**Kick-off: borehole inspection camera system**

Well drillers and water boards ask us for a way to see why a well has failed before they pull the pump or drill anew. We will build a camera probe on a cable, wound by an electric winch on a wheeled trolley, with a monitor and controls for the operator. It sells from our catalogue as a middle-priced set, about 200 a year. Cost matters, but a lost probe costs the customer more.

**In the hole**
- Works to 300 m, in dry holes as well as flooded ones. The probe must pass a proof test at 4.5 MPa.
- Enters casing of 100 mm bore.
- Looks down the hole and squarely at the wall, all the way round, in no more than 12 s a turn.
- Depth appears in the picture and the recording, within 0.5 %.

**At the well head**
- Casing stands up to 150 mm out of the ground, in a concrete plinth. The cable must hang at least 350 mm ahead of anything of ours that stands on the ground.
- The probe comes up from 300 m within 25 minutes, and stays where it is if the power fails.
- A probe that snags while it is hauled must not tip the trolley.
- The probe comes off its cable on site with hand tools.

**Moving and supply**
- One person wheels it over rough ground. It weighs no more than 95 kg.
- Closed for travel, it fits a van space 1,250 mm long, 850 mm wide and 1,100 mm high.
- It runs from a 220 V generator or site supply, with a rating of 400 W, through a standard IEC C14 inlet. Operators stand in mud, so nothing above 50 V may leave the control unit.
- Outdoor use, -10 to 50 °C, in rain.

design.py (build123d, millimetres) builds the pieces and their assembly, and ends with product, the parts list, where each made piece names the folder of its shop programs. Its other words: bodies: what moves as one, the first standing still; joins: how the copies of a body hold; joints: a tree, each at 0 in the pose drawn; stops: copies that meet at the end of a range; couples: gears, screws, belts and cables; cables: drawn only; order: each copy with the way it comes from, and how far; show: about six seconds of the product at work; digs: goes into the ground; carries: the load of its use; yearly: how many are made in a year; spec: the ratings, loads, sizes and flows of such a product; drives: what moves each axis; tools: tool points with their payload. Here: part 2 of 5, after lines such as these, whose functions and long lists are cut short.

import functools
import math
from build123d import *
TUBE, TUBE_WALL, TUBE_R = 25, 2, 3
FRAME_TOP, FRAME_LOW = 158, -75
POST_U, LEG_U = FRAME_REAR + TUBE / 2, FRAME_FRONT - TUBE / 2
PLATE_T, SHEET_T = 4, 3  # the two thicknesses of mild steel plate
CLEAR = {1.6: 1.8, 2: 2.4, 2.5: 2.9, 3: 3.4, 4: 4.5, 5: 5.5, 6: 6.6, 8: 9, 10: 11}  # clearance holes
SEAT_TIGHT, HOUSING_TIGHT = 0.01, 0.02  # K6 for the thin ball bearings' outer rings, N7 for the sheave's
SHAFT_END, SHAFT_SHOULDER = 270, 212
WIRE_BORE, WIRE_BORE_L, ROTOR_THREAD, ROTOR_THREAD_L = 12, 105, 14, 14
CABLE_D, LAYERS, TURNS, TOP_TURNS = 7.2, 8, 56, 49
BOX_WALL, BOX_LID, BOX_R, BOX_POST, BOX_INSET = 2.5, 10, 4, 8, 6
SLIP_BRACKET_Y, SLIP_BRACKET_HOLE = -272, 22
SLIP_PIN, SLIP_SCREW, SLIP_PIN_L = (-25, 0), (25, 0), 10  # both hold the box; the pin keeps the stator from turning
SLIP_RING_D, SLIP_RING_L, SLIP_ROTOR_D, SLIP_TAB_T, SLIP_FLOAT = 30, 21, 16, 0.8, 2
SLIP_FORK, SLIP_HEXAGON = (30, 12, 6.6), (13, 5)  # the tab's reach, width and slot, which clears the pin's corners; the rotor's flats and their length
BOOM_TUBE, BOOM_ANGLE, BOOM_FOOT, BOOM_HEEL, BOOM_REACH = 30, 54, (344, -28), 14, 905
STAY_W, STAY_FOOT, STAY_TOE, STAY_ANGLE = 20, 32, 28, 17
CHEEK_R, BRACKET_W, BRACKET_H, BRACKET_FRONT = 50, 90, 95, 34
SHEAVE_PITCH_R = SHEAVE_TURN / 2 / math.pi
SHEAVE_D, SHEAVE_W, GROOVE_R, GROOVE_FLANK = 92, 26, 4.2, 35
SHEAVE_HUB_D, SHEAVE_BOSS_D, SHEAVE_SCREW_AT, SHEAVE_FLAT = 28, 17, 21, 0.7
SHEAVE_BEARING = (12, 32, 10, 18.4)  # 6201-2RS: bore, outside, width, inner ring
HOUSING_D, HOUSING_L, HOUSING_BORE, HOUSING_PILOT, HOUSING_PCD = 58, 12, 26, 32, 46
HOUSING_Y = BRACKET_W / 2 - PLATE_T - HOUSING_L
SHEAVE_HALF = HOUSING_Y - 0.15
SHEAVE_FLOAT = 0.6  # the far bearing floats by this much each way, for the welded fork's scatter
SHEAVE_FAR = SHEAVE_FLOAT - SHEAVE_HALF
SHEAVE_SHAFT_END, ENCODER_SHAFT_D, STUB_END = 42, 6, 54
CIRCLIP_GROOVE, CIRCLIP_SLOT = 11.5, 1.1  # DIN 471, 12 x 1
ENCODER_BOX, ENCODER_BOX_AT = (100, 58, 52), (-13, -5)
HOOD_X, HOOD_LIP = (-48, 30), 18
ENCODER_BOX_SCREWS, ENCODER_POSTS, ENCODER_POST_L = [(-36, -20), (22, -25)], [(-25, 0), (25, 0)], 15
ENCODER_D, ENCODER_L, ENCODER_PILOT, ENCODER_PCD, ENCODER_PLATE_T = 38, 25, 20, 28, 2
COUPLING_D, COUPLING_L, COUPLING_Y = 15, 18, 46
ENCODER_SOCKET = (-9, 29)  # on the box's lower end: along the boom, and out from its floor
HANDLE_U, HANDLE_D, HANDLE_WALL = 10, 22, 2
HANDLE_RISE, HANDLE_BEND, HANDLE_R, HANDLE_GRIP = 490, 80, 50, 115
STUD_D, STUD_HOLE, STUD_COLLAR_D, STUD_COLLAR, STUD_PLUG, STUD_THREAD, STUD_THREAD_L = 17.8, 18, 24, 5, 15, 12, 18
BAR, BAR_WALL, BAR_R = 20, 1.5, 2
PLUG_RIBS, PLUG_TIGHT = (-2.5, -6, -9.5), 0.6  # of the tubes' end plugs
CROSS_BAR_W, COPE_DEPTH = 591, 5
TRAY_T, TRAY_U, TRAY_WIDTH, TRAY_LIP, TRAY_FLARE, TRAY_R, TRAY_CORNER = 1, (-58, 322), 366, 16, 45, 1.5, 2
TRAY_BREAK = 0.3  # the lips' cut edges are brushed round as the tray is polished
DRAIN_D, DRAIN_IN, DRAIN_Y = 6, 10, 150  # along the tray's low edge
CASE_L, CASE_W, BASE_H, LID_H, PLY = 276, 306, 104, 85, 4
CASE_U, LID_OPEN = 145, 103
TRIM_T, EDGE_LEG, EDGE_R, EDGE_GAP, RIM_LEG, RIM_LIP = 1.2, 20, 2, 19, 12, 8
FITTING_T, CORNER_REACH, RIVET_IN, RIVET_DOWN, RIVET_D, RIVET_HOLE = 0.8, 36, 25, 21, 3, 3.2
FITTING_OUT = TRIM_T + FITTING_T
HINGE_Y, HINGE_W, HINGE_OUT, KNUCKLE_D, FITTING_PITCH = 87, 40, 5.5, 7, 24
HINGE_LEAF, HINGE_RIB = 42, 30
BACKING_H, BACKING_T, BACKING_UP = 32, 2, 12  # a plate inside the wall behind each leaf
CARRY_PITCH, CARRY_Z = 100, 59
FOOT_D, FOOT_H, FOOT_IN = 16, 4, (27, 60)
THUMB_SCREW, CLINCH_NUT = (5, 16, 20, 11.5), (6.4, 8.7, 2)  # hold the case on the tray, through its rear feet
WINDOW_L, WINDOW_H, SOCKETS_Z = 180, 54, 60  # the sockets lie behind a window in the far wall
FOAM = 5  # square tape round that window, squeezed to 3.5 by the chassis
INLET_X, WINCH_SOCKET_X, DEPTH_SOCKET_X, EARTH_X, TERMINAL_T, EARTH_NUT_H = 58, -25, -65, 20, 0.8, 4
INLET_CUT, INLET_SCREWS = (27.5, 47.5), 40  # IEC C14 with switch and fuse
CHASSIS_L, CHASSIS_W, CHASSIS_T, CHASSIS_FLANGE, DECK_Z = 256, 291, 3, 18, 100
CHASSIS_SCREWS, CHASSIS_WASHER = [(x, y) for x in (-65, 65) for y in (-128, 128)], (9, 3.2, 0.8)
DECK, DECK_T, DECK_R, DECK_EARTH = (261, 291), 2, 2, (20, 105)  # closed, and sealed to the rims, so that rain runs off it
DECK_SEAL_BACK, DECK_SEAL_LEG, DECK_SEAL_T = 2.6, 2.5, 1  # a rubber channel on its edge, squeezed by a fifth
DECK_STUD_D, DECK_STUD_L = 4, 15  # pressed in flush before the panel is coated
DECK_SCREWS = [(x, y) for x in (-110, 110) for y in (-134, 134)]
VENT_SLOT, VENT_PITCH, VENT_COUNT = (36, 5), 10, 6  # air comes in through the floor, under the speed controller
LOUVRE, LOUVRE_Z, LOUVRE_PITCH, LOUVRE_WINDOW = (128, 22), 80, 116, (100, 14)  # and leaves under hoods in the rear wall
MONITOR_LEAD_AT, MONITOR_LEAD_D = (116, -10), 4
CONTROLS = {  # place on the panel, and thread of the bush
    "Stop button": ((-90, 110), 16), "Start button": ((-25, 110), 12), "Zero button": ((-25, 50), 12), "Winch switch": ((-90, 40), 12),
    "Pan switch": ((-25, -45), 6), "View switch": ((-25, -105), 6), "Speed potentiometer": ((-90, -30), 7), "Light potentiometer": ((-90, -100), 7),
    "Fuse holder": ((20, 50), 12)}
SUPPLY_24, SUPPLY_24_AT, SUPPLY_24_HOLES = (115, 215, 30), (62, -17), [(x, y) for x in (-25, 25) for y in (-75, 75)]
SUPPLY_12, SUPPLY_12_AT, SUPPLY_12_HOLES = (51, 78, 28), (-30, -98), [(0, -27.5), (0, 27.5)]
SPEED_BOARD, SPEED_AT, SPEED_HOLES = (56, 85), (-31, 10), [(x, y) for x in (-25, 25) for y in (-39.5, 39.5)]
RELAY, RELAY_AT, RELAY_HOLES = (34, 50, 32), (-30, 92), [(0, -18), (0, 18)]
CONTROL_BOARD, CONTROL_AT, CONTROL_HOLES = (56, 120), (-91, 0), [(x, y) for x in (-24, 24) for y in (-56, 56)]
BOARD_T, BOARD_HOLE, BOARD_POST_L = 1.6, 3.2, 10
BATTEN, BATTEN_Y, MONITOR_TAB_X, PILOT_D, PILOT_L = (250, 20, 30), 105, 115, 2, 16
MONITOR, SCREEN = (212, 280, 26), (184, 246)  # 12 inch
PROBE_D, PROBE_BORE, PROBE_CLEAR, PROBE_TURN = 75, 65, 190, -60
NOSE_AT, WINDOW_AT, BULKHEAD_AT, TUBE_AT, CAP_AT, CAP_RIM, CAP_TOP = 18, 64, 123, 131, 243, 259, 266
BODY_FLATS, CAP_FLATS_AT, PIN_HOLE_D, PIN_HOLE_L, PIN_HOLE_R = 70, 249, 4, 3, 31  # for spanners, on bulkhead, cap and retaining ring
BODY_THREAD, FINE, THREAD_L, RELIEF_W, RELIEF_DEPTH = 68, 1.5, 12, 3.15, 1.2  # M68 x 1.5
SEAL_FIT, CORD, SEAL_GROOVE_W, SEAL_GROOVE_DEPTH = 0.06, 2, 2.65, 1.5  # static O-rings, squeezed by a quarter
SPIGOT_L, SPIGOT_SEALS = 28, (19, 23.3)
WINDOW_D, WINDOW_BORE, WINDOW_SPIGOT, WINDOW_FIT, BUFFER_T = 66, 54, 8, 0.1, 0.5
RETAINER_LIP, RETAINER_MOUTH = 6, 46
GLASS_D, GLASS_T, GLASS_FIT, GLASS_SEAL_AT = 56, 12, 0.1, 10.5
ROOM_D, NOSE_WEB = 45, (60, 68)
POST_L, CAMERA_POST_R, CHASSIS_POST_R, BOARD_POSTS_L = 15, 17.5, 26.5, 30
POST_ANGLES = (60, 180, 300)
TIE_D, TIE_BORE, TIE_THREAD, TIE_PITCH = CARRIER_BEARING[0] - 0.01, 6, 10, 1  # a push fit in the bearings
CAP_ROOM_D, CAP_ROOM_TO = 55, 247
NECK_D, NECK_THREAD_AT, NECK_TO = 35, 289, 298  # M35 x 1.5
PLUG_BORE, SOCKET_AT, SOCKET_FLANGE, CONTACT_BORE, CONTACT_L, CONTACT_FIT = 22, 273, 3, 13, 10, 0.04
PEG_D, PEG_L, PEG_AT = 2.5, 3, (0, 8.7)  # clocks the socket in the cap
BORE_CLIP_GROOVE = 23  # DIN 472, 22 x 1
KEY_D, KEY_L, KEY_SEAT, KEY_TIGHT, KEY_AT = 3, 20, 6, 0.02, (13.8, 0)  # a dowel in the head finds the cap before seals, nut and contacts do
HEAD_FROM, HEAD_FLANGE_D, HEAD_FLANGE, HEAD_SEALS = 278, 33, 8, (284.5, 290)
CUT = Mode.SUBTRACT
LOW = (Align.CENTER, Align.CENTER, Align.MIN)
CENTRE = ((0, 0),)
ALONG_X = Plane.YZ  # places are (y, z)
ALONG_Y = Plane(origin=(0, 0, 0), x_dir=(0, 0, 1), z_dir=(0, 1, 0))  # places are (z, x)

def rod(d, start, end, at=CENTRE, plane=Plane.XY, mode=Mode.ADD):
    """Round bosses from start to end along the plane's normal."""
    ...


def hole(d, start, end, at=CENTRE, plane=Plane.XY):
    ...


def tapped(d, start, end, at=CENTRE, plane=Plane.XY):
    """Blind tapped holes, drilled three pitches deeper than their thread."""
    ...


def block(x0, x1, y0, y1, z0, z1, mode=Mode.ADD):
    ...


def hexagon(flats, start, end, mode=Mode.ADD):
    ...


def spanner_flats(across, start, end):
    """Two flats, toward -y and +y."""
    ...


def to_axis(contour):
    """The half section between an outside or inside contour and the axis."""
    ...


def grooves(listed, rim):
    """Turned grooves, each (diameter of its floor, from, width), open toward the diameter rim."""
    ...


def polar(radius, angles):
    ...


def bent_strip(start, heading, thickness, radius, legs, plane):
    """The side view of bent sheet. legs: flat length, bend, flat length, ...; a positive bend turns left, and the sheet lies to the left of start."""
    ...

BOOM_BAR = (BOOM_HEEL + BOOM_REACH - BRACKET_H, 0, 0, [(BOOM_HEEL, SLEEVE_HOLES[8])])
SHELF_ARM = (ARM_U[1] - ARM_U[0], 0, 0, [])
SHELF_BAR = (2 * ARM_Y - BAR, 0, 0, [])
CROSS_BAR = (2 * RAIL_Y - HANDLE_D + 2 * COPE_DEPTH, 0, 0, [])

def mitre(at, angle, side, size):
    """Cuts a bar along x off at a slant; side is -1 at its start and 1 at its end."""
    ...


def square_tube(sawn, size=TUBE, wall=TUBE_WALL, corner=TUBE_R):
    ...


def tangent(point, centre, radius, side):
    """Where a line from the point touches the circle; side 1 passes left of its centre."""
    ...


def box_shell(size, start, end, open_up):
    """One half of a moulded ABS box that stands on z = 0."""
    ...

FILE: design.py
def make_slip_ring_stator():
    """It rides on the rotor, clear of the box's floor at z = 0; its forked tab slides on the pin, so that it follows the shaft."""
    reach, width, gap = SLIP_FORK
    with BuildPart() as stator:
        block(-reach, 0, -width / 2, width / 2, SLIP_FLOAT, SLIP_FLOAT + SLIP_TAB_T)
        block(-reach, -SLIP_RING_D / 2 - 2, -gap / 2, gap / 2, 0, SLIP_PIN_L, CUT)
        rod(SLIP_RING_D, SLIP_FLOAT, SLIP_FLOAT + SLIP_RING_L)
        hole(SLIP_ROTOR_D + 0.1, SLIP_FLOAT, SLIP_FLOAT + SLIP_RING_L)
    return stator.part


SLIP_ROTOR_AT = -SHAFT_END - SLIP_BRACKET_Y + SHEET_T + BOX_WALL


def make_slip_ring_rotor():
    """Runs through the stator, and is screwed into the shaft by the hexagon at its outer end."""
    top = SLIP_FLOAT + SLIP_RING_L + 0.1
    with BuildPart() as rotor:
        rod(SLIP_ROTOR_D, -SLIP_ROTOR_AT, top)
        rod(SLIP_ROTOR_D + 3, top, top + 1)
        hexagon(SLIP_HEXAGON[0], top + 1, top + 1 + SLIP_HEXAGON[1])
        rod(ROTOR_THREAD, -SLIP_ROTOR_AT - 10, 0)
        hole(8, -SLIP_ROTOR_AT - 10, 0)
    return rotor.part


# ================================================================ boom and sheave
def make_boom():
    return square_tube(BOOM_BAR, BOOM_TUBE)


def stay_span():
    """The straight middle of the stay, from the bend on the rail to the bend on the boom's back."""
    slope, boom = math.radians(STAY_ANGLE), math.radians(BOOM_ANGLE)
    corner = (LEG_U + STAY_FOOT / 2 + 2 * PLATE_T * math.tan(slope / 2), FRAME_TOP)
    behind = (BOOM_FOOT[0] - corner[0]) * math.sin(boom) + (corner[1] - BOOM_FOOT[1]) * math.cos(boom) - BOOM_TUBE / 2
    return behind / math.sin(boom - slope) - 2 * PLATE_T * (math.tan(slope / 2) + math.tan((boom - slope) / 2))


STAY_LEGS = [STAY_FOOT, STAY_ANGLE, stay_span(), BOOM_ANGLE - STAY_ANGLE, STAY_TOE]


def make_boom_stay():
    with BuildPart() as stay:
        extrude(bent_strip((-STAY_FOOT / 2, 0), 0, PLATE_T, PLATE_T, STAY_LEGS, Plane.XZ.offset(STAY_W / 2)), STAY_W, dir=(0, 1, 0))
        hole(CLEAR[8], 0, PLATE_T)
    return stay.part


HOUSING_SCREWS = polar(HOUSING_PCD / 2, (30, 150, 270))


def make_far_cheek():
    """Lies round the sheave's axis; the boom comes from -y."""
    foot = PLATE_T - BRACKET_H
    with BuildPart() as cheek:
        with BuildSketch():
            with BuildLine():
                front = tangent((BRACKET_FRONT, foot), (0, 0), CHEEK_R, -1)
                Polyline((-CHEEK_R, 0), (-CHEEK_R, foot), (BRACKET_FRONT, foot), front)
                ThreePointArc(front, (0, CHEEK_R), (-CHEEK_R, 0))
            make_face()
        extrude(amount=PLATE_T)
        hole(HOUSING_PILOT, 0, PLATE_T)
        hole(CLEAR[5], 0, PLATE_T, HOUSING_SCREWS)
    return cheek.part


def make_encoder_cheek():
    with BuildPart() as cheek:
        add(make_far_cheek())
        hole(4, 0, PLATE_T, ENCODER_BOX_SCREWS)
        hole(CLEAR[4], 0, PLATE_T, ENCODER_POSTS)
    return cheek.part


def make_sheave_web():
    """Closes the boom's end, and carries the cheeks."""
    with BuildPart() as web:
        block(-CHEEK_R, BRACKET_FRONT, -BRACKET_W / 2, BRACKET_W / 2, 0, PLATE_T)
    return web.part


HOOD_Y = (ENCODER_BOX_AT[1] - ENCODER_BOX[1] / 2, ENCODER_BOX_AT[1] + ENCODER_BOX[1] / 2)
HOOD_HOLES = [(20, CENTRE), (11, HOUSING_SCREWS), (CLEAR[4], ENCODER_BOX_SCREWS)]


def make_encoder_hood():
    """Lies between cheek and box, and sheds the water that the cable brings up."""
    with BuildPart() as hood:
        legs = [HOOD_Y[1] - HOOD_Y[0], 90, HOOD_LIP - 2 * SHEET_T]
        extrude(bent_strip((HOOD_Y[0], 0), 0, SHEET_T, SHEET_T, legs, Plane.YZ.offset(HOOD_X[0])), HOOD_X[1] - HOOD_X[0], dir=(1, 0, 0))
        for d, places in [*HOOD_HOLES, (3, ENCODER_POSTS)]:
            hole(d, 0, SHEET_T, places)
    return hood.part


def sheave_side(end):
    """From the boss that meets the bearing's inner ring to the rim."""
    return [(SHEAVE_BOSS_D - 0.6, end), (SHEAVE_BOSS_D, end - 0.3), (SHEAVE_BOSS_D, SHEAVE_HALF - 1.5), (SHEAVE_HUB_D - 1, SHEAVE_HALF - 1.5),
            (SHEAVE_HUB_D, SHEAVE_HALF - 2), (SHEAVE_HUB_D, SHEAVE_W / 2), (SHEAVE_D - 2, SHEAVE_W / 2), (SHEAVE_D, SHEAVE_W / 2 - 1)]


SHEAVE_SIDE, SHEAVE_FAR_SIDE = sheave_side(SHEAVE_HALF), [(d, -z) for d, z in sheave_side(-SHEAVE_FAR)]
GROOVE_CENTRE = SHEAVE_PITCH_R - CABLE_D / 2 + GROOVE_R


def mouths(d, start, end, lead=0.4):
    """The contour of a bore with a lead-in at each end."""
    return [(d + 2 * lead, start), (d, start + lead), (d, end - lead), (d + 2 * lead, end)]


def make_sheave():
    flank = math.radians(GROOVE_FLANK)
    foot = (GROOVE_CENTRE - GROOVE_R * math.sin(flank), GROOVE_R * math.cos(flank))
    mouth = (SHEAVE_D / 2 + 1, foot[1] + (SHEAVE_D / 2 + 1 - foot[0]) * math.tan(flank))
    with BuildPart() as sheave:
        revolve(to_axis(SHEAVE_FAR_SIDE + SHEAVE_SIDE[::-1]), Axis.Z)
        with BuildSketch(Plane.XZ):
            with BuildLine():
                ThreePointArc(foot, (GROOVE_CENTRE - GROOVE_R, 0), (foot[0], -foot[1]))
                Polyline((foot[0], -foot[1]), (mouth[0], -mouth[1]), mouth, foot)
            make_face()
        revolve(axis=Axis.Z, mode=CUT)
        revolve(to_axis(mouths(SHEAVE_BEARING[0], SHEAVE_FAR, SHEAVE_HALF)), Axis.Z, mode=CUT)
        hole(5, 0, SHEAVE_HUB_D, [(SHEAVE_SCREW_AT, 0)], ALONG_Y)
    return sheave.part


SHEAVE_SHAFT_D = SHEAVE_BEARING[0] - 0.01
SHEAVE_SHAFT = [(SHEAVE_SHAFT_D - 1, -SHEAVE_SHAFT_END), (SHEAVE_SHAFT_D, 0.5 - SHEAVE_SHAFT_END), (SHEAVE_SHAFT_D, SHEAVE_SHAFT_END - 0.5), (SHEAVE_SHAFT_D - 1, SHEAVE_SHAFT_END),
                (ENCODER_SHAFT_D - 0.02, SHEAVE_SHAFT_END), (ENCODER_SHAFT_D - 0.02, STUB_END - 0.5), (ENCODER_SHAFT_D - 1, STUB_END)]
SHEAVE_CLIP_AT = HOUSING_Y + SHEAVE_BEARING[2] + 0.1
SHEAVE_SHAFT_GROOVES = [(CIRCLIP_GROOVE, SHEAVE_CLIP_AT, CIRCLIP_SLOT), (CIRCLIP_GROOVE, -SHEAVE_CLIP_AT - SHEAVE_FLOAT - CIRCLIP_SLOT, CIRCLIP_SLOT)]
SHEAVE_FLAT_L = 10


def make_sheave_shaft():
    with BuildPart() as shaft:
        revolve(to_axis(SHEAVE_SHAFT), Axis.Z)
        grooves(SHEAVE_SHAFT_GROOVES, 14)
        block(-6, 6, SHEAVE_BEARING[0] / 2 - SHEAVE_FLAT, 7, SHEAVE_SCREW_AT - SHEAVE_FLAT_L / 2, SHEAVE_SCREW_AT + SHEAVE_FLAT_L / 2, CUT)
    return shaft.part


HOUSING_END = HOUSING_L + PLATE_T - 0.5
HOUSING_OUTSIDE = [(HOUSING_D - 1, 0), (HOUSING_D, 0.5), (HOUSING_D, HOUSING_L - 0.5), (HOUSING_D - 1, HOUSING_L), (HOUSING_PILOT - 0.2, HOUSING_L),
                   (HOUSING_PILOT - 0.2, HOUSING_END - 0.5), (HOUSING_PILOT - 1.2, HOUSING_END)]
HOUSING_INSIDE = [(SHEAVE_BEARING[1] + 1, 0), (SHEAVE_BEARING[1] - HOUSING_TIGHT, 0.5), (SHEAVE_BEARING[1] - HOUSING_TIGHT, SHEAVE_BEARING[2]), (HOUSING_BORE, SHEAVE_BEARING[2]), (HOUSING_BORE, HOUSING_END)]


def make_bearing_housing():
    with BuildPart() as housing:
        revolve(to_axis(HOUSING_OUTSIDE), Axis.Z)
        revolve(to_axis(HOUSING_INSIDE), Axis.Z, mode=CUT)
        hole(5, 0, HOUSING_L, HOUSING_SCREWS)
    return housing.part


ENCODER_SCREWS = polar(ENCODER_PCD / 2, (90, 210, 330))


def make_encoder_plate():
    with BuildPart() as plate:
        with BuildSketch():
            Circle(ENCODER_D / 2)
            SlotCenterToCenter(ENCODER_POSTS[1][0] - ENCODER_POSTS[0][0], 12)
        extrude(amount=ENCODER_PLATE_T)
        hole(ENCODER_PILOT + 0.2, 0, ENCODER_PLATE_T)
        hole(CLEAR[3], 0, ENCODER_PLATE_T, ENCODER_POSTS + ENCODER_SCREWS)
    return plate.part


def make_encoder():
    with BuildPart() as encoder:
        rod(ENCODER_D, 0, ENCODER_L)
        rod(ENCODER_PILOT, -ENCODER_PLATE_T, 0)
        hole(ENCODER_SHAFT_D + 0.06, -ENCODER_PLATE_T, 12)
        hole(3, 0, 6, ENCODER_SCREWS)
    return encoder.part


def make_encoder_shaft():
    with BuildPart() as shaft:
        rod(ENCODER_SHAFT_D, -11, 11.9)
    return shaft.part


COUPLING_SCREWS = (3, COUPLING_L - 3)


def make_coupling():
    with BuildPart() as coupling:
        rod(COUPLING_D, 0, COUPLING_L)
        hole(ENCODER_SHAFT_D, 0, COUPLING_L)
        for k in range(4):
            side = (-1) ** k
            block(-side * 4.5, side * COUPLING_D, -COUPLING_D, COUPLING_D, 6.3 + 1.6 * k, 6.9 + 1.6 * k, CUT)  # flexing slits
        hole(3, 0, COUPLING_D, [(z, 0) for z in COUPLING_SCREWS], ALONG_Y)
    return coupling.part


def make_encoder_box():
    beside = lambda places: [(x - ENCODER_BOX_AT[0], y - ENCODER_BOX_AT[1]) for x, y in places]
    with BuildPart() as box:
        add(box_shell(ENCODER_BOX, 0, ENCODER_BOX[2] - BOX_LID, True))
        hole(20, 0, BOX_WALL, beside(CENTRE))
        hole(CLEAR[4], 0, BOX_WALL, beside(ENCODER_BOX_SCREWS))
        hole(CLEAR[3], 0, BOX_WALL, beside(ENCODER_POSTS))
        hole(12.2, 0, ENCODER_BOX[0], [ENCODER_SOCKET], ALONG_X)
    return box.part


def make_encoder_box_lid():
    return box_shell(ENCODER_BOX, ENCODER_BOX[2] - BOX_LID, ENCODER_BOX[2], False)


# ================================================================ handles and shelf
def make_handle():
    with BuildPart() as handle:
        with BuildLine(Plane.XZ) as path:
            Line((0, 0), (0, HANDLE_RISE))
            CenterArc((-HANDLE_R, HANDLE_RISE), HANDLE_R, 0, HANDLE_BEND)
            corner = polar(HANDLE_R, [HANDLE_BEND])[0]
            PolarLine((corner[0] - HANDLE_R, corner[1] + HANDLE_RISE), HANDLE_GRIP, 90 + HANDLE_BEND)
        with BuildSketch():
            Circle(HANDLE_D / 2)
            Circle(HANDLE_D / 2 - HANDLE_WALL, mode=CUT)
        sweep(path=path.line)
    return handle.part


STUD_END, STUD_SHOULDER = -TUBE + 1 - STUD_THREAD_L, 0.3 - TUBE  # the shoulder keeps the nut from crushing the rail
STUD_PLUG_D = HANDLE_D - 2 * HANDLE_WALL - 0.3
HANDLE_STUD = [(STUD_THREAD - 2.4, STUD_END), (STUD_THREAD, STUD_END + 1.2), (STUD_THREAD, STUD_SHOULDER), (STUD_D - 1, STUD_SHOULDER), (STUD_D, STUD_SHOULDER + 0.5), (STUD_D, 0), (STUD_COLLAR_D, 0),
               (STUD_COLLAR_D, STUD_COLLAR), (STUD_PLUG_D, STUD_COLLAR), (STUD_PLUG_D, STUD_COLLAR + STUD_PLUG - 1), (STUD_PLUG_D - 2, STUD_COLLAR + STUD_PLUG)]
STUD_RELIEF = [(STUD_THREAD - 2.6, STUD_SHOULDER - RELIEF_W, RELIEF_W)]


def make_handle_stud():
    with BuildPart() as stud:
        revolve(to_axis(HANDLE_STUD), Axis.Z)
        grooves(STUD_RELIEF, STUD_D)
    return stud.part


def make_cross_bar():
    with BuildPart() as bar:
        add(square_tube(CROSS_BAR, BAR, BAR_WALL, BAR_R))
        hole(HANDLE_D, -BAR, BAR, [(COPE_DEPTH - HANDLE_D / 2, 0), (CROSS_BAR[0] - COPE_DEPTH + HANDLE_D / 2, 0)])  # coped to the handles
    return bar.part


def make_shelf_arm():
    return square_tube(SHELF_ARM, BAR, BAR_WALL, BAR_R)


def make_shelf_bar():
    return square_tube(SHELF_BAR, BAR, BAR_WALL, BAR_R)


TRAY_FLOOR = (TRAY_U[1] - TRAY_U[0], TRAY_WIDTH)
TRAY_NOTCH = 1
TRAY_SIDES = [(90 * k, TRAY_FLOOR[k % 2] / 2, TRAY_FLOOR[1 - k % 2] - 2 * TRAY_NOTCH) for k in range(4)]  # turn, distance and width of each lip
FEET = [(x * (CASE_L / 2 - FOOT_IN[0]), y * (CASE_W / 2 - FOOT_IN[1])) for x in (-1, 1) for y in (-1, 1)]
REAR_FEET = FEET[:2]
TRAY_HOLES = [(CLEAR[THUMB_SCREW[0]] + 1, [(x + CASE_U - sum(TRAY_U) / 2, y) for x, y in REAR_FEET]), (DRAIN_D, [(DRAIN_IN - TRAY_FLOOR[0] / 2, y) for y in (-DRAIN_Y, DRAIN_Y)])]


def tray_lip(width):
    """Starts at x = 0, and widens to close the corners."""
    tip = width / 2 + TRAY_LIP * math.cos(math.radians(TRAY_FLARE))
    with BuildSketch() as lip:
        Polygon((0, -width / 2), (TRAY_LIP, -tip), (TRAY_LIP, tip), (0, width / 2), align=None)
        fillet(lip.vertices().group_by(Axis.X)[-1], TRAY_CORNER)
    return lip.sketch


def brushed_lip(width):
    with BuildPart() as lip:
        extrude(tray_lip(width), TRAY_T, dir=(0, 0, 1))
        fillet([e for e in lip.edges().filter_by(Plane.XY) if e.center().X > TRAY_BREAK], TRAY_BREAK)
    return lip.part


def make_tray():
    lips = {width: brushed_lip(width) for _, _, width in TRAY_SIDES}
    with BuildPart() as tray:
        Box(*TRAY_FLOOR, TRAY_T, align=LOW)
        for d, places in TRAY_HOLES:
            hole(d, 0, TRAY_T, places)
        for turn, reach, width in TRAY_SIDES:
            side = Rot(0, 0, turn)
            extrude(bent_strip((reach - 1, 0), 0, TRAY_T, TRAY_R, [1, TRAY_FLARE], Plane(side * Plane.XZ.offset(width / 2).location)), width, dir=Vector(0, 1, 0).rotate(Axis.Z, turn))
            with Locations(side * Pos(reach, 0, TRAY_R + TRAY_T) * Rot(0, -TRAY_FLARE, 0) * Pos(0, 0, -TRAY_R - TRAY_T)):
                add(lips[width])
    return tray.part


def make_grip_plug():
    with BuildPart() as plug:
        rod(HANDLE_D, 0, 4)
        fillet(plug.edges().sort_by(Axis.Z)[-1], 2)
        rod(HANDLE_D - 2 * HANDLE_WALL - 2, -12, 0)
        for z in PLUG_RIBS:
            rod(HANDLE_D - 2 * HANDLE_WALL + PLUG_TIGHT, z - 1.5, z)
        hole(HANDLE_D - 9, -12, 0)
    return plug.part


def make_arm_plug():
    inside = BAR - 2 * BAR_WALL
    with BuildPart() as plug:
        for size, corner, start, length in [(BAR, BAR_R, 0, 2), (inside - 2, 1, 0, -12), *[(inside + PLUG_TIGHT, 1.5, z, -1.5) for z in PLUG_RIBS]]:
            with BuildSketch(Plane.XY.offset(start)):
                RectangleRounded(size, size, corner)
            extrude(amount=length)
        hole(inside - 6, -12, 0)
    return plug.part


# ================================================================ control case
def wall_rivets(half, height):
    """Rivets of the corners and clamps in a wall, from the middle of its foot."""
    return [(0, RIVET_IN), *[(s * (half - RIVET_IN), z) for s in (-1, 1) for z in (RIVET_IN, height - RIVET_DOWN)]]


def fitting_rivets(height):
    """Rivets of the hinges, or of the locks opposite them."""
    return [(s * HINGE_Y + k * FITTING_PITCH / 2, height - RIVET_DOWN) for s in (-1, 1) for k in (-1, 1)]


CARRY_RIVETS = [(s * CARRY_PITCH / 2, CARRY_Z) for s in (-1, 1)]
LOUVRE_RIVETS = [(s * LOUVRE_PITCH / 2, LOUVRE_Z) for s in (-1, 1)]
FLOOR_RIVETS = [(x * (CASE_L / 2 - RIVET_IN), y * (CASE_W / 2 - RIVET_IN)) for x in (-1, 0, 1) for y in (-1, 0, 1) if x or y]


def beside(origin, places):
    return [(origin[0] + x, origin[1] + y) for x, y in places]


SUPPLY_SCREWS = beside(SUPPLY_24_AT, SUPPLY_24_HOLES)
UNIT_SCREWS = beside(SUPPLY_12_AT, SUPPLY_12_HOLES) + beside(RELAY_AT, RELAY_HOLES)
BOARD_POSTS = beside(SPEED_AT, SPEED_HOLES) + beside(CONTROL_AT, CONTROL_HOLES)


def floor_vents():
    with BuildSketch() as vents:
        with Locations(SPEED_AT):
            with GridLocations(0, VENT_PITCH, 1, VENT_COUNT):
                SlotOverall(*VENT_SLOT)
    return vents.sketch


def case_wall(half, inset, height, rivets=(), window=None):
    """A window is (length, height, height of its middle)."""
    with BuildPart() as wall:
        with BuildSketch():
            with Locations((0, PLY)):
                Rectangle(2 * (half - inset), height - PLY - TRIM_T, align=(Align.CENTER, Align.MIN))
            if window:
                with Locations((0, window[2])):
                    RectangleRounded(*window[:2], 4, mode=CUT)
        extrude(amount=PLY)
        hole(RIVET_HOLE, 0, PLY, [*wall_rivets(half, height), *rivets])
    return wall.part


def make_lid_top():
    with BuildPart() as top:
        Box(CASE_L, CASE_W, PLY, align=LOW)
        hole(RIVET_HOLE, 0, PLY, FLOOR_RIVETS)
    return top.part


def make_case_floor():
    with BuildPart() as floor:
        add(make_lid_top())
        hole(CLEAR[3], 0, PLY, CHASSIS_SCREWS)
        hole(9, 0, PLY, SUPPLY_SCREWS)  # the heads bear on the chassis, so each unit is changed from below
        hole(7, 0, PLY, UNIT_SCREWS + BOARD_POSTS)
        hole(CLEAR[THUMB_SCREW[0]], 0, PLY, REAR_FEET)
        extrude(floor_vents(), PLY, dir=(0, 0, 1), mode=CUT)
    return floor.part


def make_near_wall():
    return case_wall(CASE_L / 2, 0, BASE_H)


def make_socket_wall():
    return case_wall(CASE_L / 2, 0, BASE_H, window=(WINDOW_L, WINDOW_H, SOCKETS_Z))


def make_hinge_wall():
    return case_wall(CASE_W / 2, PLY, BASE_H, fitting_rivets(BASE_H))


def make_lock_wall():
    return case_wall(CASE_W / 2, PLY, BASE_H, fitting_rivets(BASE_H) + CARRY_RIVETS + LOUVRE_RIVETS, (*LOUVRE_WINDOW, LOUVRE_Z))


def make_lid_end():
    return case_wall(CASE_L / 2, 0, LID_H)


def make_lid_side():
    return case_wall(CASE_W / 2, PLY, LID_H, fitting_rivets(LID_H))


def edge_section():
    """The corner angle, round the plywood's edge at the origin; each leg has a shallow flute."""
    end, flute = EDGE_LEG - TRIM_T, EDGE_LEG / 2
    leg = [(end, 0), (end, -TRIM_T), (flute + 1, -TRIM_T), (flute, 0.25 - TRIM_T), (flute - 1, -TRIM_T)]
    return [(0, 0, 0), *[(y, z, 0) for y, z in leg], (-TRIM_T, -TRIM_T, EDGE_R), *[(z, y, 0) for y, z in leg[::-1]]]


EDGE_SECTION = edge_section()
RIM_GAP = PLY + 0.2
RIM_SECTION = [(0, -TRIM_T, 0), (0, -RIM_LEG, 0), (-TRIM_T, -RIM_LEG, 0), (-TRIM_T, 0, 0.5), (RIM_GAP + TRIM_T, 0, 0.5), (RIM_GAP + TRIM_T, -RIM_LIP, 0), (RIM_GAP, -RIM_LIP, 0), (RIM_GAP, -TRIM_T, 0)]
SHORT_EDGE, LONG_EDGE = CASE_L - 2 * EDGE_GAP, CASE_W - 2 * EDGE_GAP
BASE_POST, LID_POST = BASE_H - RIM_LEG - EDGE_GAP, LID_H - RIM_LEG - EDGE_GAP


def trim(section, length, mitred=0):
    """An extruded profile along x, from its corners as (y, z, radius)."""
    with BuildPart() as profile:
        with BuildSketch(Plane.YZ) as sketch:
            with BuildLine():
                Polyline(*[corner[:2] for corner in section], close=True)
            make_face()
            for y, z, radius in section:
                if radius:
                    fillet(sketch.vertices().sort_by_distance((y, z, 0))[0], radius)
        extrude(amount=length / 2 + 5, both=True)
        mitre(-length / 2, mitred, -1, EDGE_LEG)
        mitre(length / 2, -mitred, 1, EDGE_LEG)
    return profile.part


def make_short_edge():
    return trim(EDGE_SECTION, SHORT_EDGE)


def make_long_edge():
    return trim(EDGE_SECTION, LONG_EDGE)


def make_base_post():
    return trim(EDGE_SECTION, BASE_POST)


def make_lid_post():
    return trim(EDGE_SECTION, LID_POST)


def make_short_rim():
    return trim(RIM_SECTION, CASE_L, 45)


def make_long_rim():
    return trim(RIM_SECTION, CASE_W, 45)


def rivet_seat(at, plane):
    """The dimple that brings a fitting's lobe down on the plywood, and its hole."""
    rod(9, -TRIM_T, 0, [at], plane)
    hole(RIVET_HOLE, -FITTING_OUT, 0, [at], plane)


def make_case_corner():
    """Sits on the corner at the origin of a box that lies toward +x, +y and +z."""
    with BuildSketch() as face:
        with Locations((-FITTING_OUT, -FITTING_OUT)):
            for size in ((CORNER_REACH, EDGE_LEG + 2), (EDGE_LEG + 2, CORNER_REACH)):
                Rectangle(*size, align=Align.MIN)
        with Locations((RIVET_IN - 1, RIVET_IN - 1)):
            Circle(7.5)
    with BuildPart() as corner:
        for plane in (Plane.XY, ALONG_X, ALONG_Y):
            extrude(plane * face.sketch, -FITTING_OUT)
        fillet([e for e in corner.edges() if sum(abs(v + FITTING_OUT) < 0.01 for v in e.center()) == 2], EDGE_R + FITTING_T)
        with BuildPart(mode=CUT) as room:
            block(-TRIM_T, 50, -TRIM_T, 50, -TRIM_T, 50)
            fillet([e for e in room.edges() if sum(v < 0 for v in e.center()) == 2], EDGE_R)
        for plane in (Plane.XY, ALONG_X, ALONG_Y):
            rivet_seat((RIVET_IN, RIVET_IN), plane)
    return corner.part


def make_edge_clamp():
    """Straddles an edge along x."""
    with BuildPart() as clamp:
        block(-8, 8, -FITTING_OUT, RIVET_IN - 4, -FITTING_OUT, RIVET_IN - 4)
        fillet(clamp.edges().filter_by(Axis.X).sort_by_distance((0, -9, -9))[0], EDGE_R + FITTING_T)
        with BuildPart(mode=CUT) as room:
            block(-9, 9, -TRIM_T, 50, -TRIM_T, 50)
            fillet(room.edges().filter_by(Axis.X).sort_by_distance((0, -9, -9))[0], EDGE_R)
        for plane, at in ((Plane.XY, (0, RIVET_IN)), (ALONG_Y, (RIVET_IN, 0))):
            rod(15, -FITTING_OUT, -TRIM_T, [at], plane)
            rivet_seat(at, plane)
    return clamp.part


def make_rim_clamp():
    """Wraps the mitre of the rims, whose top is z = 0."""
    with BuildPart() as clamp:
        block(-FITTING_OUT, RIVET_IN, -FITTING_OUT, RIVET_IN, -RIVET_DOWN - 3, -1)
        fillet(clamp.edges().filter_by(Axis.Z).sort_by_distance((-9, -9, 0))[0], 1.5)
        block(-TRIM_T, 50, -TRIM_T, 50, -50, 0, CUT)
        for plane, at in ((ALONG_X, (RIVET_IN, -RIVET_DOWN)), (ALONG_Y, (-RIVET_DOWN, RIVET_IN))):
            rod(13, -FITTING_OUT, -TRIM_T, [at], plane)
            rivet_seat(at, plane)
    return clamp.part


def hinge_leaf(side, knuckles):
    """One leaf of the shut hinge, whose pin lies on the y axis; side is -1 for the base's."""
    strip = (TRIM_T + 0.2 - HINGE_OUT, TRIM_T + 1.4 - HINGE_OUT)
    with BuildPart() as leaf:
        block(-HINGE_OUT, FITTING_OUT - HINGE_OUT, -HINGE_W / 2, HINGE_W / 2, side * (RIM_LEG + 1), side * HINGE_LEAF)
        fillet(leaf.edges().filter_by(Axis.X).group_by(Axis.Z)[0 if side < 0 else -1], 5)
        block(*strip, -HINGE_W / 2, HINGE_W / 2, side * 4, side * (RIM_LEG + 3))
        for start, end in knuckles:
            block(strip[0], strip[1] + 1, start, end, 0, side * 4)
            rod(KNUCKLE_D, start, end, plane=ALONG_Y)
        hole(RIVET_HOLE, -HINGE_OUT, 0, [(k * FITTING_PITCH / 2, side * RIVET_DOWN) for k in (-1, 1)], ALONG_X)
    return leaf.part


def make_hinge_base_leaf():
    with BuildPart() as leaf:
        add(hinge_leaf(-1, [(-HINGE_W / 2, -8), (8, HINGE_W / 2)]))
        rod(2 * FITTING_OUT - 0.4, 3 - HINGE_W / 2, HINGE_W / 2 - 3, [(-HINGE_RIB, FITTING_OUT - HINGE_OUT)], ALONG_Y)  # pressed rib
        rod(3, -HINGE_W / 2, HINGE_W / 2, plane=ALONG_Y)
    return leaf.part


def make_hinge_lid_leaf():
    """Drawn open, with its stop against the other leaf."""
    with BuildPart() as leaf:
        add(hinge_leaf(1, [(-7.9, 7.9)]), rotation=(0, LID_OPEN, 0))
        block(TRIM_T + 1.4 - HINGE_OUT, 1, -7.9, 7.9, -8, -1)
        hole(3.04, -8, 8, plane=ALONG_Y)
    return leaf.part


def make_hinge_backing():
    """Takes the tails of a leaf's rivets, which lie on the x axis, and spreads their pull over the plywood."""
    with BuildPart() as plate:
        with BuildSketch():
            with Locations((0, BACKING_UP - BACKING_H / 2)):
                RectangleRounded(HINGE_W, BACKING_H, 3)
        extrude(amount=BACKING_T)
        hole(RIVET_HOLE, 0, BACKING_T, [(k * FITTING_PITCH / 2, 0) for k in (-1, 1)])
    return plate.part


def make_louvre():
    """Lies on a wall's face z = 0; its two hoods are open toward -y."""
    hood = LOUVRE_WINDOW[1] / 2
    with BuildPart() as louvre:
        with BuildSketch():
            RectangleRounded(*LOUVRE, 3)
        extrude(amount=FITTING_OUT)
        for wall, mode in ((0, Mode.ADD), (1, CUT)):
            with BuildSketch(Plane.YZ):
                with Locations((-hood, 0), (0, 0)):
                    Polygon((0, 0), (hood - 1.5 * wall, 0), (hood - 1.5 * wall, FITTING_OUT), (0, FITTING_OUT + hood - 1.5 * wall), align=None)
            extrude(amount=LOUVRE_WINDOW[0] / 2 - wall, both=True, mode=mode)
        hole(RIVET_HOLE, 0, FITTING_OUT, [(x, 0) for x, _ in LOUVRE_RIVETS])
    return louvre.part


def make_window_gasket():
    """Drawn free."""
    with BuildPart() as gasket:
        with BuildSketch():
            RectangleRounded(WINDOW_L + 2 * FOAM, WINDOW_H + 2 * FOAM, 4 + FOAM)
            RectangleRounded(WINDOW_L, WINDOW_H, 4, mode=CUT)
        extrude(amount=FOAM)
    return gasket.part


def lock_plate(reach):
    """A fitting on a wall's face z = 0, below the rim, whose top is y = 0."""
    block(-17, 17, -reach, -RIM_LEG - 1, 0, FITTING_OUT)
    hole(RIVET_HOLE, 0, FITTING_OUT, [(k * FITTING_PITCH / 2, -RIVET_DOWN) for k in (-1, 1)])


def make_case_lock():
    with BuildPart() as lock:
        lock_plate(40)
        block(-8, 8, -38, -RIM_LEG - 1, FITTING_OUT, 8)
        block(-5.5, 5.5, -24, 0, FITTING_OUT + 0.3, 6.3, CUT)  # takes the hasp
        rod(9, 8, 10, [(0, -31)])  # release button
    return lock.part


def make_case_hasp():
    with BuildPart() as hasp:
        lock_plate(RIVET_DOWN + 6)
        block(-5, 5, -RIM_LEG - 5, -RIM_LEG - 1, FITTING_OUT, 4.9)
        block(-5, 5, -RIM_LEG - 5, 21, 3.7, 4.9)
    return hasp.part


def make_carry_handle():
    reach = CARRY_PITCH / 2 - 9
    with BuildPart() as handle:
        with BuildSketch(Plane.XZ):
            RectangleRounded(2 * reach, 60, 14)
            RectangleRounded(2 * reach - 12, 46, 9, mode=CUT)
        extrude(amount=8, both=True)
        block(-60, 60, -9, 9, -40, 0, CUT)
        for side in (-1, 1):
            block(side * (reach - 3), side * (reach + 16), -8, 8, 0, FITTING_OUT)
        hole(RIVET_HOLE, 0, FITTING_OUT, [(x, 0) for x, _ in CARRY_RIVETS])
    return handle.part


CHASSIS_LEGS = [CHASSIS_FLANGE - 2 * CHASSIS_T, 90, DECK_Z - PLY - 4 * CHASSIS_T, 90, CHASSIS_W - 4 * CHASSIS_T, 90, DECK_Z - PLY - 4 * CHASSIS_T, 90, CHASSIS_FLANGE - 2 * CHASSIS_T]
CHASSIS_FLOOR_HOLES = [(CLEAR[4], SUPPLY_SCREWS), (CLEAR[3], UNIT_SCREWS + BOARD_POSTS), (8, FLOOR_RIVETS)]
CHASSIS_SOCKET_HOLES = [(20.2, WINCH_SOCKET_X), (12.2, DEPTH_SOCKET_X), (CLEAR[4], EARTH_X)]
INLET_SCREWS_X = (INLET_X - INLET_SCREWS / 2, INLET_X + INLET_SCREWS / 2)


def make_chassis():
    """In the case's own coordinates; the far upright carries the sockets."""
    with BuildPart() as chassis:
        extrude(bent_strip((CHASSIS_FLANGE - CHASSIS_W / 2, DECK_Z), 180, CHASSIS_T, CHASSIS_T, CHASSIS_LEGS, Plane.YZ.offset(-CHASSIS_L / 2)), CHASSIS_L, dir=(1, 0, 0))
        for d, places in CHASSIS_FLOOR_HOLES:
            hole(d, PLY, PLY + CHASSIS_T, places)
        hole(3, PLY, PLY + CHASSIS_T, CHASSIS_SCREWS)
        hole(CLINCH_NUT[0], PLY, PLY + CHASSIS_T, REAR_FEET)
        extrude(floor_vents(), PLY + CHASSIS_T, dir=(0, 0, 1), mode=CUT)
        hole(3, DECK_Z - CHASSIS_T, DECK_Z, DECK_SCREWS)
        for d, x in [*CHASSIS_SOCKET_HOLES, *[(3, x) for x in INLET_SCREWS_X]]:
            hole(d, 0, CHASSIS_W, [(SOCKETS_Z, x)], ALONG_Y)
        block(INLET_X - INLET_CUT[0] / 2, INLET_X + INLET_CUT[0] / 2, 0, CHASSIS_W, SOCKETS_Z - INLET_CUT[1] / 2, SOCKETS_Z + INLET_CUT[1] / 2, CUT)
    return chassis.part


MONITOR_GROMMET_HOLE = 10

def make_control_panel():
    with BuildPart() as panel:
        with BuildSketch():
            RectangleRounded(*DECK, DECK_R)
        extrude(amount=DECK_T)
        hole(CLEAR[3], 0, DECK_T, DECK_SCREWS)
        hole(MONITOR_GROMMET_HOLE, 0, DECK_T, [MONITOR_LEAD_AT])
        hole(DECK_STUD_D, 0, DECK_T, [DECK_EARTH])
        for at, bush in CONTROLS.values():
            hole(bush + 0.2, 0, DECK_T, [at])
    return panel.part


def make_panel_seal():
    """A frame of rubber channel with mitred corners, drawn free."""
    with BuildPart() as seal:
        with BuildSketch(Plane.XY.offset(-DECK_SEAL_T)):
            Rectangle(*[size + 2 * DECK_SEAL_BACK for size in DECK])
            Rectangle(*[size - 2 * DECK_SEAL_LEG for size in DECK], mode=CUT)
        extrude(amount=DECK_T + 2 * DECK_SEAL_T)
        with BuildSketch():
            RectangleRounded(*DECK, DECK_R)
        extrude(amount=DECK_T, mode=CUT)
    return seal.part


def make_control_board():
    with BuildPart() as board:
        with BuildSketch():
            RectangleRounded(*CONTROL_BOARD, 2)
        extrude(amount=BOARD_T)
        hole(BOARD_HOLE, 0, BOARD_T, CONTROL_HOLES)
    return board.part


def power_supply(size, holes, screw, terminals, fan=0):
    """An enclosed supply with its row of screw terminals at +y."""
    width, length, height = size
    step = length / 2 - 17
    with BuildPart() as supply:
        block(-width / 2, width / 2, -length / 2, step, 0, height)
        block(-width / 2, width / 2, step, length / 2, 0, 1.5)
        block(-terminals * 4.75, terminals * 4.75, step, length / 2 - 2, 0, 17)
        rod(6.5, 17, 19.5, [((k - (terminals - 1) / 2) * 9.5, step + 8) for k in range(terminals)])
        with Locations((0, step - 25, height)):
            with GridLocations(7, 0, int(width / 7) - 1, 1):
                Box(3, 34, 2, mode=CUT)  # vents
        if fan:
            hole(fan, height - 1, height, [(0, fan / 2 + 8 - length / 2)])
        hole(screw, 0, 5, holes)
    return supply.part


def make_speed_controller():
    """Terminals for supply and motor lie along +x."""
    with BuildPart() as unit:
        Box(*SPEED_BOARD, BOARD_T, align=LOW)
        hole(BOARD_HOLE, 0, BOARD_T, SPEED_HOLES)
        block(-26, -10, -32, 32, BOARD_T, 30)
        for y in range(-28, 32, 8):
            block(-26, -14, y - 2.5, y + 2.5, 4, 30, CUT)  # fins of the heat sink
        rod(12.5, BOARD_T, 22, [(2, -10), (2, 10)])
        block(14, 27, -20, 20, BOARD_T, 15)
        block(-2, 6, 26, 34, BOARD_T, 9)  # plug of the potentiometer
        block(-2, 6, -36, -26, BOARD_T, 9)  # plug of enable and current
    return unit.part


def make_relay():
    with BuildPart() as relay:
        Box(*RELAY, align=LOW)
        with Locations((0, 0, RELAY[2])):
            with GridLocations(18, 16, 2, 3):
                Box(6.3, 0.8, 9, align=LOW)
        hole(3, 0, 6, RELAY_HOLES)
    return relay.part


def make_mains_inlet():
    """Its flange seats on z = 0."""
    with BuildPart() as inlet:
        with BuildSketch():
            RectangleRounded(31, 51.5, 2)
            SlotCenterToCenter(INLET_SCREWS, 10)
        extrude(amount=3)
        block(-13.5, 13.5, -23.5, 23.5, -24, 0)
        with BuildSketch(Plane.XY.offset(3)):
            with Locations((0, -13.5)):
                Polygon((-12.3, -8.3), (12.3, -8.3), (12.3, 3.3), (7.3, 8.3), (-7.3, 8.3), (-12.3, 3.3), align=None)
        extrude(amount=-16.5, mode=CUT)
        with Locations((-7, -15.5, -13.5), (7, -15.5, -13.5), (0, -11.5, -13.5)):
            Box(2, 4, 15, align=LOW)
        block(-12, 12, -3.5, 4, 3, 3.6)  # fuse drawer
        block(-9, 9, 8, 20, 3, 6)  # rocker
        with Locations((-4, 14, -32), (4, 14, -32), (0, -11.5, -32)):
            Box(0.8, 4.8, 8, align=LOW)
        hole(CLEAR[3], 0, 3, [(-INLET_SCREWS / 2, 0), (INLET_SCREWS / 2, 0)])
    return inlet.part


def make_ring_terminal():
    with BuildPart() as terminal:
        rod(8, 0, TERMINAL_T)
        block(0, 10, -2, 2, 0, TERMINAL_T)
        rod(4.4, 9, 17, [(0, 2.2)], ALONG_X)
        hole(4.3, 0, TERMINAL_T)
    return terminal.part


def push_button(bush, collar, head, rise):
    """Goes in from the front; its collar seats on z = 0."""
    with BuildPart() as button:
        rod(head, rise / 2, rise)
        fillet(button.edges().sort_by(Axis.Z)[-1], rise / 4)
        rod(bush - 3, 0, rise / 2)
        rod(collar, 0, rise / 4)
        rod(bush, -14, 0)
        rod(bush - 1.5, -24, -14)
        with Locations((-2.5, 0, -29), (2.5, 0, -29)):
            Box(0.5, 2.8, 5, align=LOW)
    return button.part


def make_fuse_holder():
    """Goes in from the front; its collar seats on z = 0, and its cap screws off by hand."""
    with BuildPart() as holder:
        rod(15, 0, 3)
        rod(12.5, 3, 11)
        fillet(holder.edges().sort_by(Axis.Z)[-1], 1)
        rod(12, -10, 0)
        rod(10.5, -24, -10)
        with Locations((-2.5, 0, -29), (2.5, 0, -29)):
            Box(0.5, 2.8, 5, align=LOW)
    return holder.part


def toggle_switch(bush, case, lever, poles=2):
    """Goes in from behind; its case seats on z = 0."""
    with BuildPart() as switch:
        block(-case[0] / 2, case[0] / 2, -case[1] / 2, case[1] / 2, -case[2], 0)
        rod(bush, 0, 9)
        revolve(to_axis([(0.35 * bush, 9), (0.5 * bush, lever - 1), (0.3 * bush, lever)]), Axis.Z)
        with Locations((0, 0, -case[2] - 5)):
            with GridLocations(0.36 * case[0], case[1] / poles, 3, poles):
                Box(0.8, 2, 5, align=LOW)
    return switch.part


def make_potentiometer():
    with BuildPart() as pot:
        rod(16.5, -9, 0)
        rod(7, 0, 6.5)
        rod(6, 6.5, 17)
        block(6, 16, -7, 7, -2, -0.8)
    return pot.part


def make_knob():
    with BuildPart() as knob:
        revolve(to_axis([(25, 0), (25, 2), (20, 3), (18, 15)]), Axis.Z)
        with PolarLocations(10.5, 12):
            with Locations((0, 0, 4)):
                Cylinder(1.6, 12, align=LOW, mode=CUT)
        hole(14, 0, 4.5)
        hole(6, 0, 13.5)
    return knob.part


def round_socket(thread, pins):
    """GX panel socket; its flange bears on the panel's back at z = 0."""
    with BuildPart() as socket:
        rod(thread, -7.5, 11.5)
        rod(thread + 3, -2.5, 0)
        hole(thread - 2.8, 1, 11.5)
        block(-1, 1, thread / 2 - 2.5, thread / 2 - 1, 1, 11.5)  # key
        rod(1.2, -11, 9, polar(thread / 2 - 3.6, [k * 360 / pins + 180 / pins + 90 for k in range(pins)]))
    return socket.part


def elbow_plug(thread):
    """Screwed on a socket with the same origin; the lead leaves toward -y."""
    with BuildPart() as plug:
        rod(thread + 3, 5.5, 13.5)
        rod(thread, 13.5, 14 + thread * 0.75)
        rod(thread * 0.65, -thread, 0, [(14 + thread * 0.38, 0)], ALONG_Y)
        hole(thread, 5.5, 11.5)
    return plug.part


def grommet(bore, wall, inside):
    with BuildPart() as ring:
        rod(bore + 3, -1.5, 0)
        rod(bore, 0, wall)
        rod(bore + 3, wall, wall + 1.5)
        hole(inside, -1.5, wall + 1.5)
    return ring.part


def make_monitor_batten():
    with BuildPart() as batten:
        Box(*BATTEN, align=LOW)
        hole(PILOT_D, BATTEN[2] - PILOT_L, BATTEN[2], [(-MONITOR_TAB_X, 0), (MONITOR_TAB_X, 0)])
    return batten.part


MONITOR_SCREWS = [(x * MONITOR_TAB_X, y * BATTEN_Y) for x in (-1, 1) for y in (-1, 1)]


def make_monitor():
    with BuildPart() as monitor:
        with BuildSketch():
            RectangleRounded(*MONITOR[:2], 6)
        extrude(amount=MONITOR[2])
        block(-SCREEN[0] / 2, SCREEN[0] / 2, -SCREEN[1] / 2, SCREEN[1] / 2, MONITOR[2] - 4, MONITOR[2], CUT)
        rod(7, MONITOR[2], MONITOR[2] + 1, [(MONITOR[0] / 2 - 7, 16 * k) for k in range(-3, 4)])  # recorder keys
        for y in (-BATTEN_Y, BATTEN_Y):
            block(-MONITOR_TAB_X - 7, MONITOR_TAB_X + 7, y - 8, y + 8, 0, 3)
        with Locations(*[(x, y, 3) for x, y in MONITOR_SCREWS]):
            CounterSinkHole(1.7, 3.05, 3, 90)
    return monitor.part


def make_monitor_screen():
    with BuildPart() as screen:
        block(1 - SCREEN[0] / 2, SCREEN[0] / 2 - 1, 1 - SCREEN[1] / 2, SCREEN[1] / 2 - 1, MONITOR[2] - 4, MONITOR[2] - 1.5)
    return screen.part


# ================================================================ probe
# The main pieces of the probe keep its axis and its heights. Contours are (diameter, z), from the bottom up.
SEAL_LAND = PROBE_BORE - SEAL_FIT
GLASS_LAND = WINDOW_BORE - WINDOW_FIT


def threaded_spigot(shoulder, way, thread, land, length):
    """From a shoulder outward: a fine thread, then the land that carries the seals, with its lead-in."""
    steps = [(thread, 0), (thread, THREAD_L - 1), (land, THREAD_L), (land, length - 1), (land - 1, length)]
    return [(d, shoulder + way * z) for d, z in steps]


def threaded_mouth(face, way, thread, bore):
    """From an end face inward: the thread for such a spigot, its relief, and a 20 degree lead-in for the seals."""
    relief = THREAD_L + RELIEF_W
    lead = thread - 1.6 - bore
    steps = [(thread + 0.6, 0), (thread, 0.3), (thread, relief), (bore + lead, relief), (bore, relief + 1.4 * lead)]
    return [(d, face + way * z) for d, z in steps]


def groove_at(floor, origin, way, start, width):
    return (floor, origin + start if way > 0 else origin - start - width, width)


def seal_grooves(bore, origin, way, starts):
    return [groove_at(bore - 2 * SEAL_GROOVE_DEPTH, origin, way, start, SEAL_GROOVE_W) for start in starts]


def thread_relief(thread, shoulder, way):
    return [groove_at(thread - 2 * RELIEF_DEPTH, shoulder, way, 0, RELIEF_W)]


def inner_relief(thread, face, way, depth=THREAD_L):
    return [groove_at(thread + 0.4, face, way, depth, RELIEF_W)]


RETAINER_TOP = NOSE_AT - 0.3  # it clamps the glass before it meets the nose
RETAINER_OUTSIDE = [(PROBE_D - 6, 0), (PROBE_D, 3), (PROBE_D, RETAINER_TOP - 0.6), (PROBE_D - 1.2, RETAINER_TOP)]
RETAINER_INSIDE = [(RETAINER_MOUTH + 10, 0), (RETAINER_MOUTH, RETAINER_LIP - 1.5), (RETAINER_MOUTH, RETAINER_LIP), (BODY_THREAD, RETAINER_LIP),
                   (BODY_THREAD, RETAINER_TOP - 0.3), (BODY_THREAD + 0.6, RETAINER_TOP)]
RETAINER_RELIEF = inner_relief(BODY_THREAD, RETAINER_LIP, 1, 0)
PIN_HOLES = polar(PIN_HOLE_R, (90, 270))


def make_retaining_ring():
    with BuildPart() as ring:
        revolve(to_axis(RETAINER_OUTSIDE), Axis.Z)
        revolve(to_axis(RETAINER_INSIDE), Axis.Z, mode=CUT)
        grooves(RETAINER_RELIEF, PROBE_BORE)
        hole(PIN_HOLE_D, 0, PIN_HOLE_L, PIN_HOLES)
    return ring.part


NOSE_FROM, NOSE_TO = RETAINER_LIP + BUFFER_T, WINDOW_AT + WINDOW_SPIGOT
GLASS_SEAT = NOSE_FROM + GLASS_T + BUFFER_T
NOSE_OUTSIDE = [(BODY_THREAD - 2, NOSE_FROM), (BODY_THREAD, NOSE_FROM + 1), (BODY_THREAD, NOSE_AT), (PROBE_D - 1.2, NOSE_AT), (PROBE_D, NOSE_AT + 0.6), (PROBE_D, WINDOW_AT - 1),
                (PROBE_D - 2, WINDOW_AT), (GLASS_LAND, WINDOW_AT), (GLASS_LAND, NOSE_TO - 0.8), (GLASS_LAND - 0.8, NOSE_TO)]
NOSE_ROOM = [(GLASS_D + 1.2, NOSE_FROM), (GLASS_D + GLASS_FIT, NOSE_FROM + 1.5), (GLASS_D + GLASS_FIT, GLASS_SEAT), (ROOM_D, GLASS_SEAT), (ROOM_D, NOSE_WEB[0])]
NOSE_RECESS = [(ROOM_D, NOSE_WEB[1]), (ROOM_D, NOSE_TO)]
NOSE_RELIEF = thread_relief(BODY_THREAD, NOSE_AT, -1)
NOSE_SEAL = seal_grooves(WINDOW_BORE, WINDOW_AT, 1, [2.7])
GLASS_SEAL = [(GLASS_D + 2 * SEAL_GROOVE_DEPTH, GLASS_SEAL_AT, SEAL_GROOVE_W)]
CAMERA_POSTS, CHASSIS_POSTS = polar(CAMERA_POST_R, POST_ANGLES), polar(CHASSIS_POST_R, POST_ANGLES)
TIE_CLEAR = TIE_THREAD + 0.2


def make_nose():
    with BuildPart() as nose:
        revolve(to_axis(NOSE_OUTSIDE), Axis.Z)
        revolve(to_axis(NOSE_ROOM), Axis.Z, mode=CUT)
        revolve(to_axis(NOSE_RECESS), Axis.Z, mode=CUT)
        grooves(NOSE_RELIEF + NOSE_SEAL, PROBE_D)
        grooves(GLASS_SEAL, GLASS_D)
        hole(TIE_CLEAR, *NOSE_WEB)
        hole(3, *NOSE_WEB, CAMERA_POSTS)
    return nose.part


BULKHEAD_FROM, BULKHEAD_TO = BULKHEAD_AT - WINDOW_SPIGOT, TUBE_AT + SPIGOT_L
BULKHEAD_OUTSIDE = [(GLASS_LAND - 0.8, BULKHEAD_FROM), (GLASS_LAND, BULKHEAD_FROM + 0.8), (GLASS_LAND, BULKHEAD_AT), (PROBE_D - 2, BULKHEAD_AT), (PROBE_D, BULKHEAD_AT + 1),
                    (PROBE_D, TUBE_AT), *threaded_spigot(TUBE_AT, 1, BODY_THREAD, SEAL_LAND, SPIGOT_L)]
BULKHEAD_INSIDE = mouths(ROOM_D, BULKHEAD_FROM, BULKHEAD_TO)
BULKHEAD_WINDOW_SEAL = seal_grooves(WINDOW_BORE, BULKHEAD_AT, -1, [2.7])
BULKHEAD_SEALS = seal_grooves(PROBE_BORE, TUBE_AT, 1, SPIGOT_SEALS)
BULKHEAD_RELIEF = thread_relief(BODY_THREAD, TUBE_AT, 1)
POST_THREAD_L = 7


def make_bulkhead():
    with BuildPart() as bulkhead:
        revolve(to_axis(BULKHEAD_OUTSIDE), Axis.Z)
        revolve(to_axis(BULKHEAD_INSIDE), Axis.Z, mode=CUT)
        grooves(BULKHEAD_WINDOW_SEAL + BULKHEAD_SEALS + BULKHEAD_RELIEF, PROBE_D)
        spanner_flats(BODY_FLATS, BULKHEAD_AT, TUBE_AT)
        tapped(3, BULKHEAD_TO, BULKHEAD_TO - POST_THREAD_L, CHASSIS_POSTS)
    return bulkhead.part


PROBE_TUBE_OUTSIDE = [(PROBE_D - 0.8, TUBE_AT), (PROBE_D, TUBE_AT + 0.4), (PROBE_D, CAP_AT - 0.4), (PROBE_D - 0.8, CAP_AT)]
PROBE_TUBE_INSIDE = threaded_mouth(TUBE_AT, 1, BODY_THREAD, PROBE_BORE) + threaded_mouth(CAP_AT, -1, BODY_THREAD, PROBE_BORE)[::-1]
PROBE_TUBE_RELIEFS = inner_relief(BODY_THREAD, TUBE_AT, 1) + inner_relief(BODY_THREAD, CAP_AT, -1)


def make_probe_tube():
    with BuildPart() as tube:
        revolve(to_axis(PROBE_TUBE_OUTSIDE), Axis.Z)
        revolve(to_axis(PROBE_TUBE_INSIDE), Axis.Z, mode=CUT)
        grooves(PROBE_TUBE_RELIEFS, PROBE_BORE)
    return tube.part


CAP_FROM = CAP_AT - SPIGOT_L
CAP_OUTSIDE = [*threaded_spigot(CAP_AT, -1, BODY_THREAD, SEAL_LAND, SPIGOT_L)[::-1], (PROBE_D - 1.2, CAP_AT), (PROBE_D, CAP_AT + 0.6), (PROBE_D, CAP_RIM), (PROBE_D - 4, CAP_RIM + 2),
               (NECK_D + 4, CAP_TOP), (NECK_D, CAP_TOP + 2), (NECK_D, NECK_TO - 1), (NECK_D - 2, NECK_TO)]
CAP_ROOM = [(CAP_ROOM_D + 1, CAP_FROM), (CAP_ROOM_D, CAP_FROM + 0.5), (CAP_ROOM_D, CAP_ROOM_TO)]
CAP_SOCKET = [(PLUG_BORE, SOCKET_AT), (PLUG_BORE, NECK_TO - 2), (PLUG_BORE + 1.4, NECK_TO)]
CAP_SEALS = seal_grooves(PROBE_BORE, CAP_AT, -1, SPIGOT_SEALS)
CAP_RELIEF, NECK_RELIEF = thread_relief(BODY_THREAD, CAP_AT, -1), thread_relief(NECK_D, NECK_THREAD_AT - RELIEF_W, 1)
SOCKET_CLIP_GROOVE = [(BORE_CLIP_GROOVE, SOCKET_AT + SOCKET_FLANGE, CIRCLIP_SLOT)]
KEY_HOLE, PEG_HOLE = (KEY_D + 0.2, KEY_L - KEY_SEAT + 1), (PEG_D + 0.1, PEG_L + 0.5)  # diameter and depth


def make_top_cap():
    with BuildPart() as cap:
        revolve(to_axis(CAP_OUTSIDE), Axis.Z)
        revolve(to_axis(CAP_ROOM), Axis.Z, mode=CUT)
        revolve(to_axis(CAP_SOCKET), Axis.Z, mode=CUT)
        grooves(CAP_SEALS + CAP_RELIEF + NECK_RELIEF, PROBE_D)
        hole(CONTACT_BORE, CAP_ROOM_TO, SOCKET_AT)
        grooves(SOCKET_CLIP_GROOVE, CONTACT_BORE)
        spanner_flats(BODY_FLATS, CAP_FLATS_AT, CAP_TOP)
        hole(KEY_HOLE[0], NECK_TO - KEY_HOLE[1], NECK_TO, [KEY_AT])
        hole(PEG_HOLE[0], SOCKET_AT - PEG_HOLE[1], SOCKET_AT, [PEG_AT])
    return cap.part


NUT_LIP = NECK_TO + HEAD_FLANGE
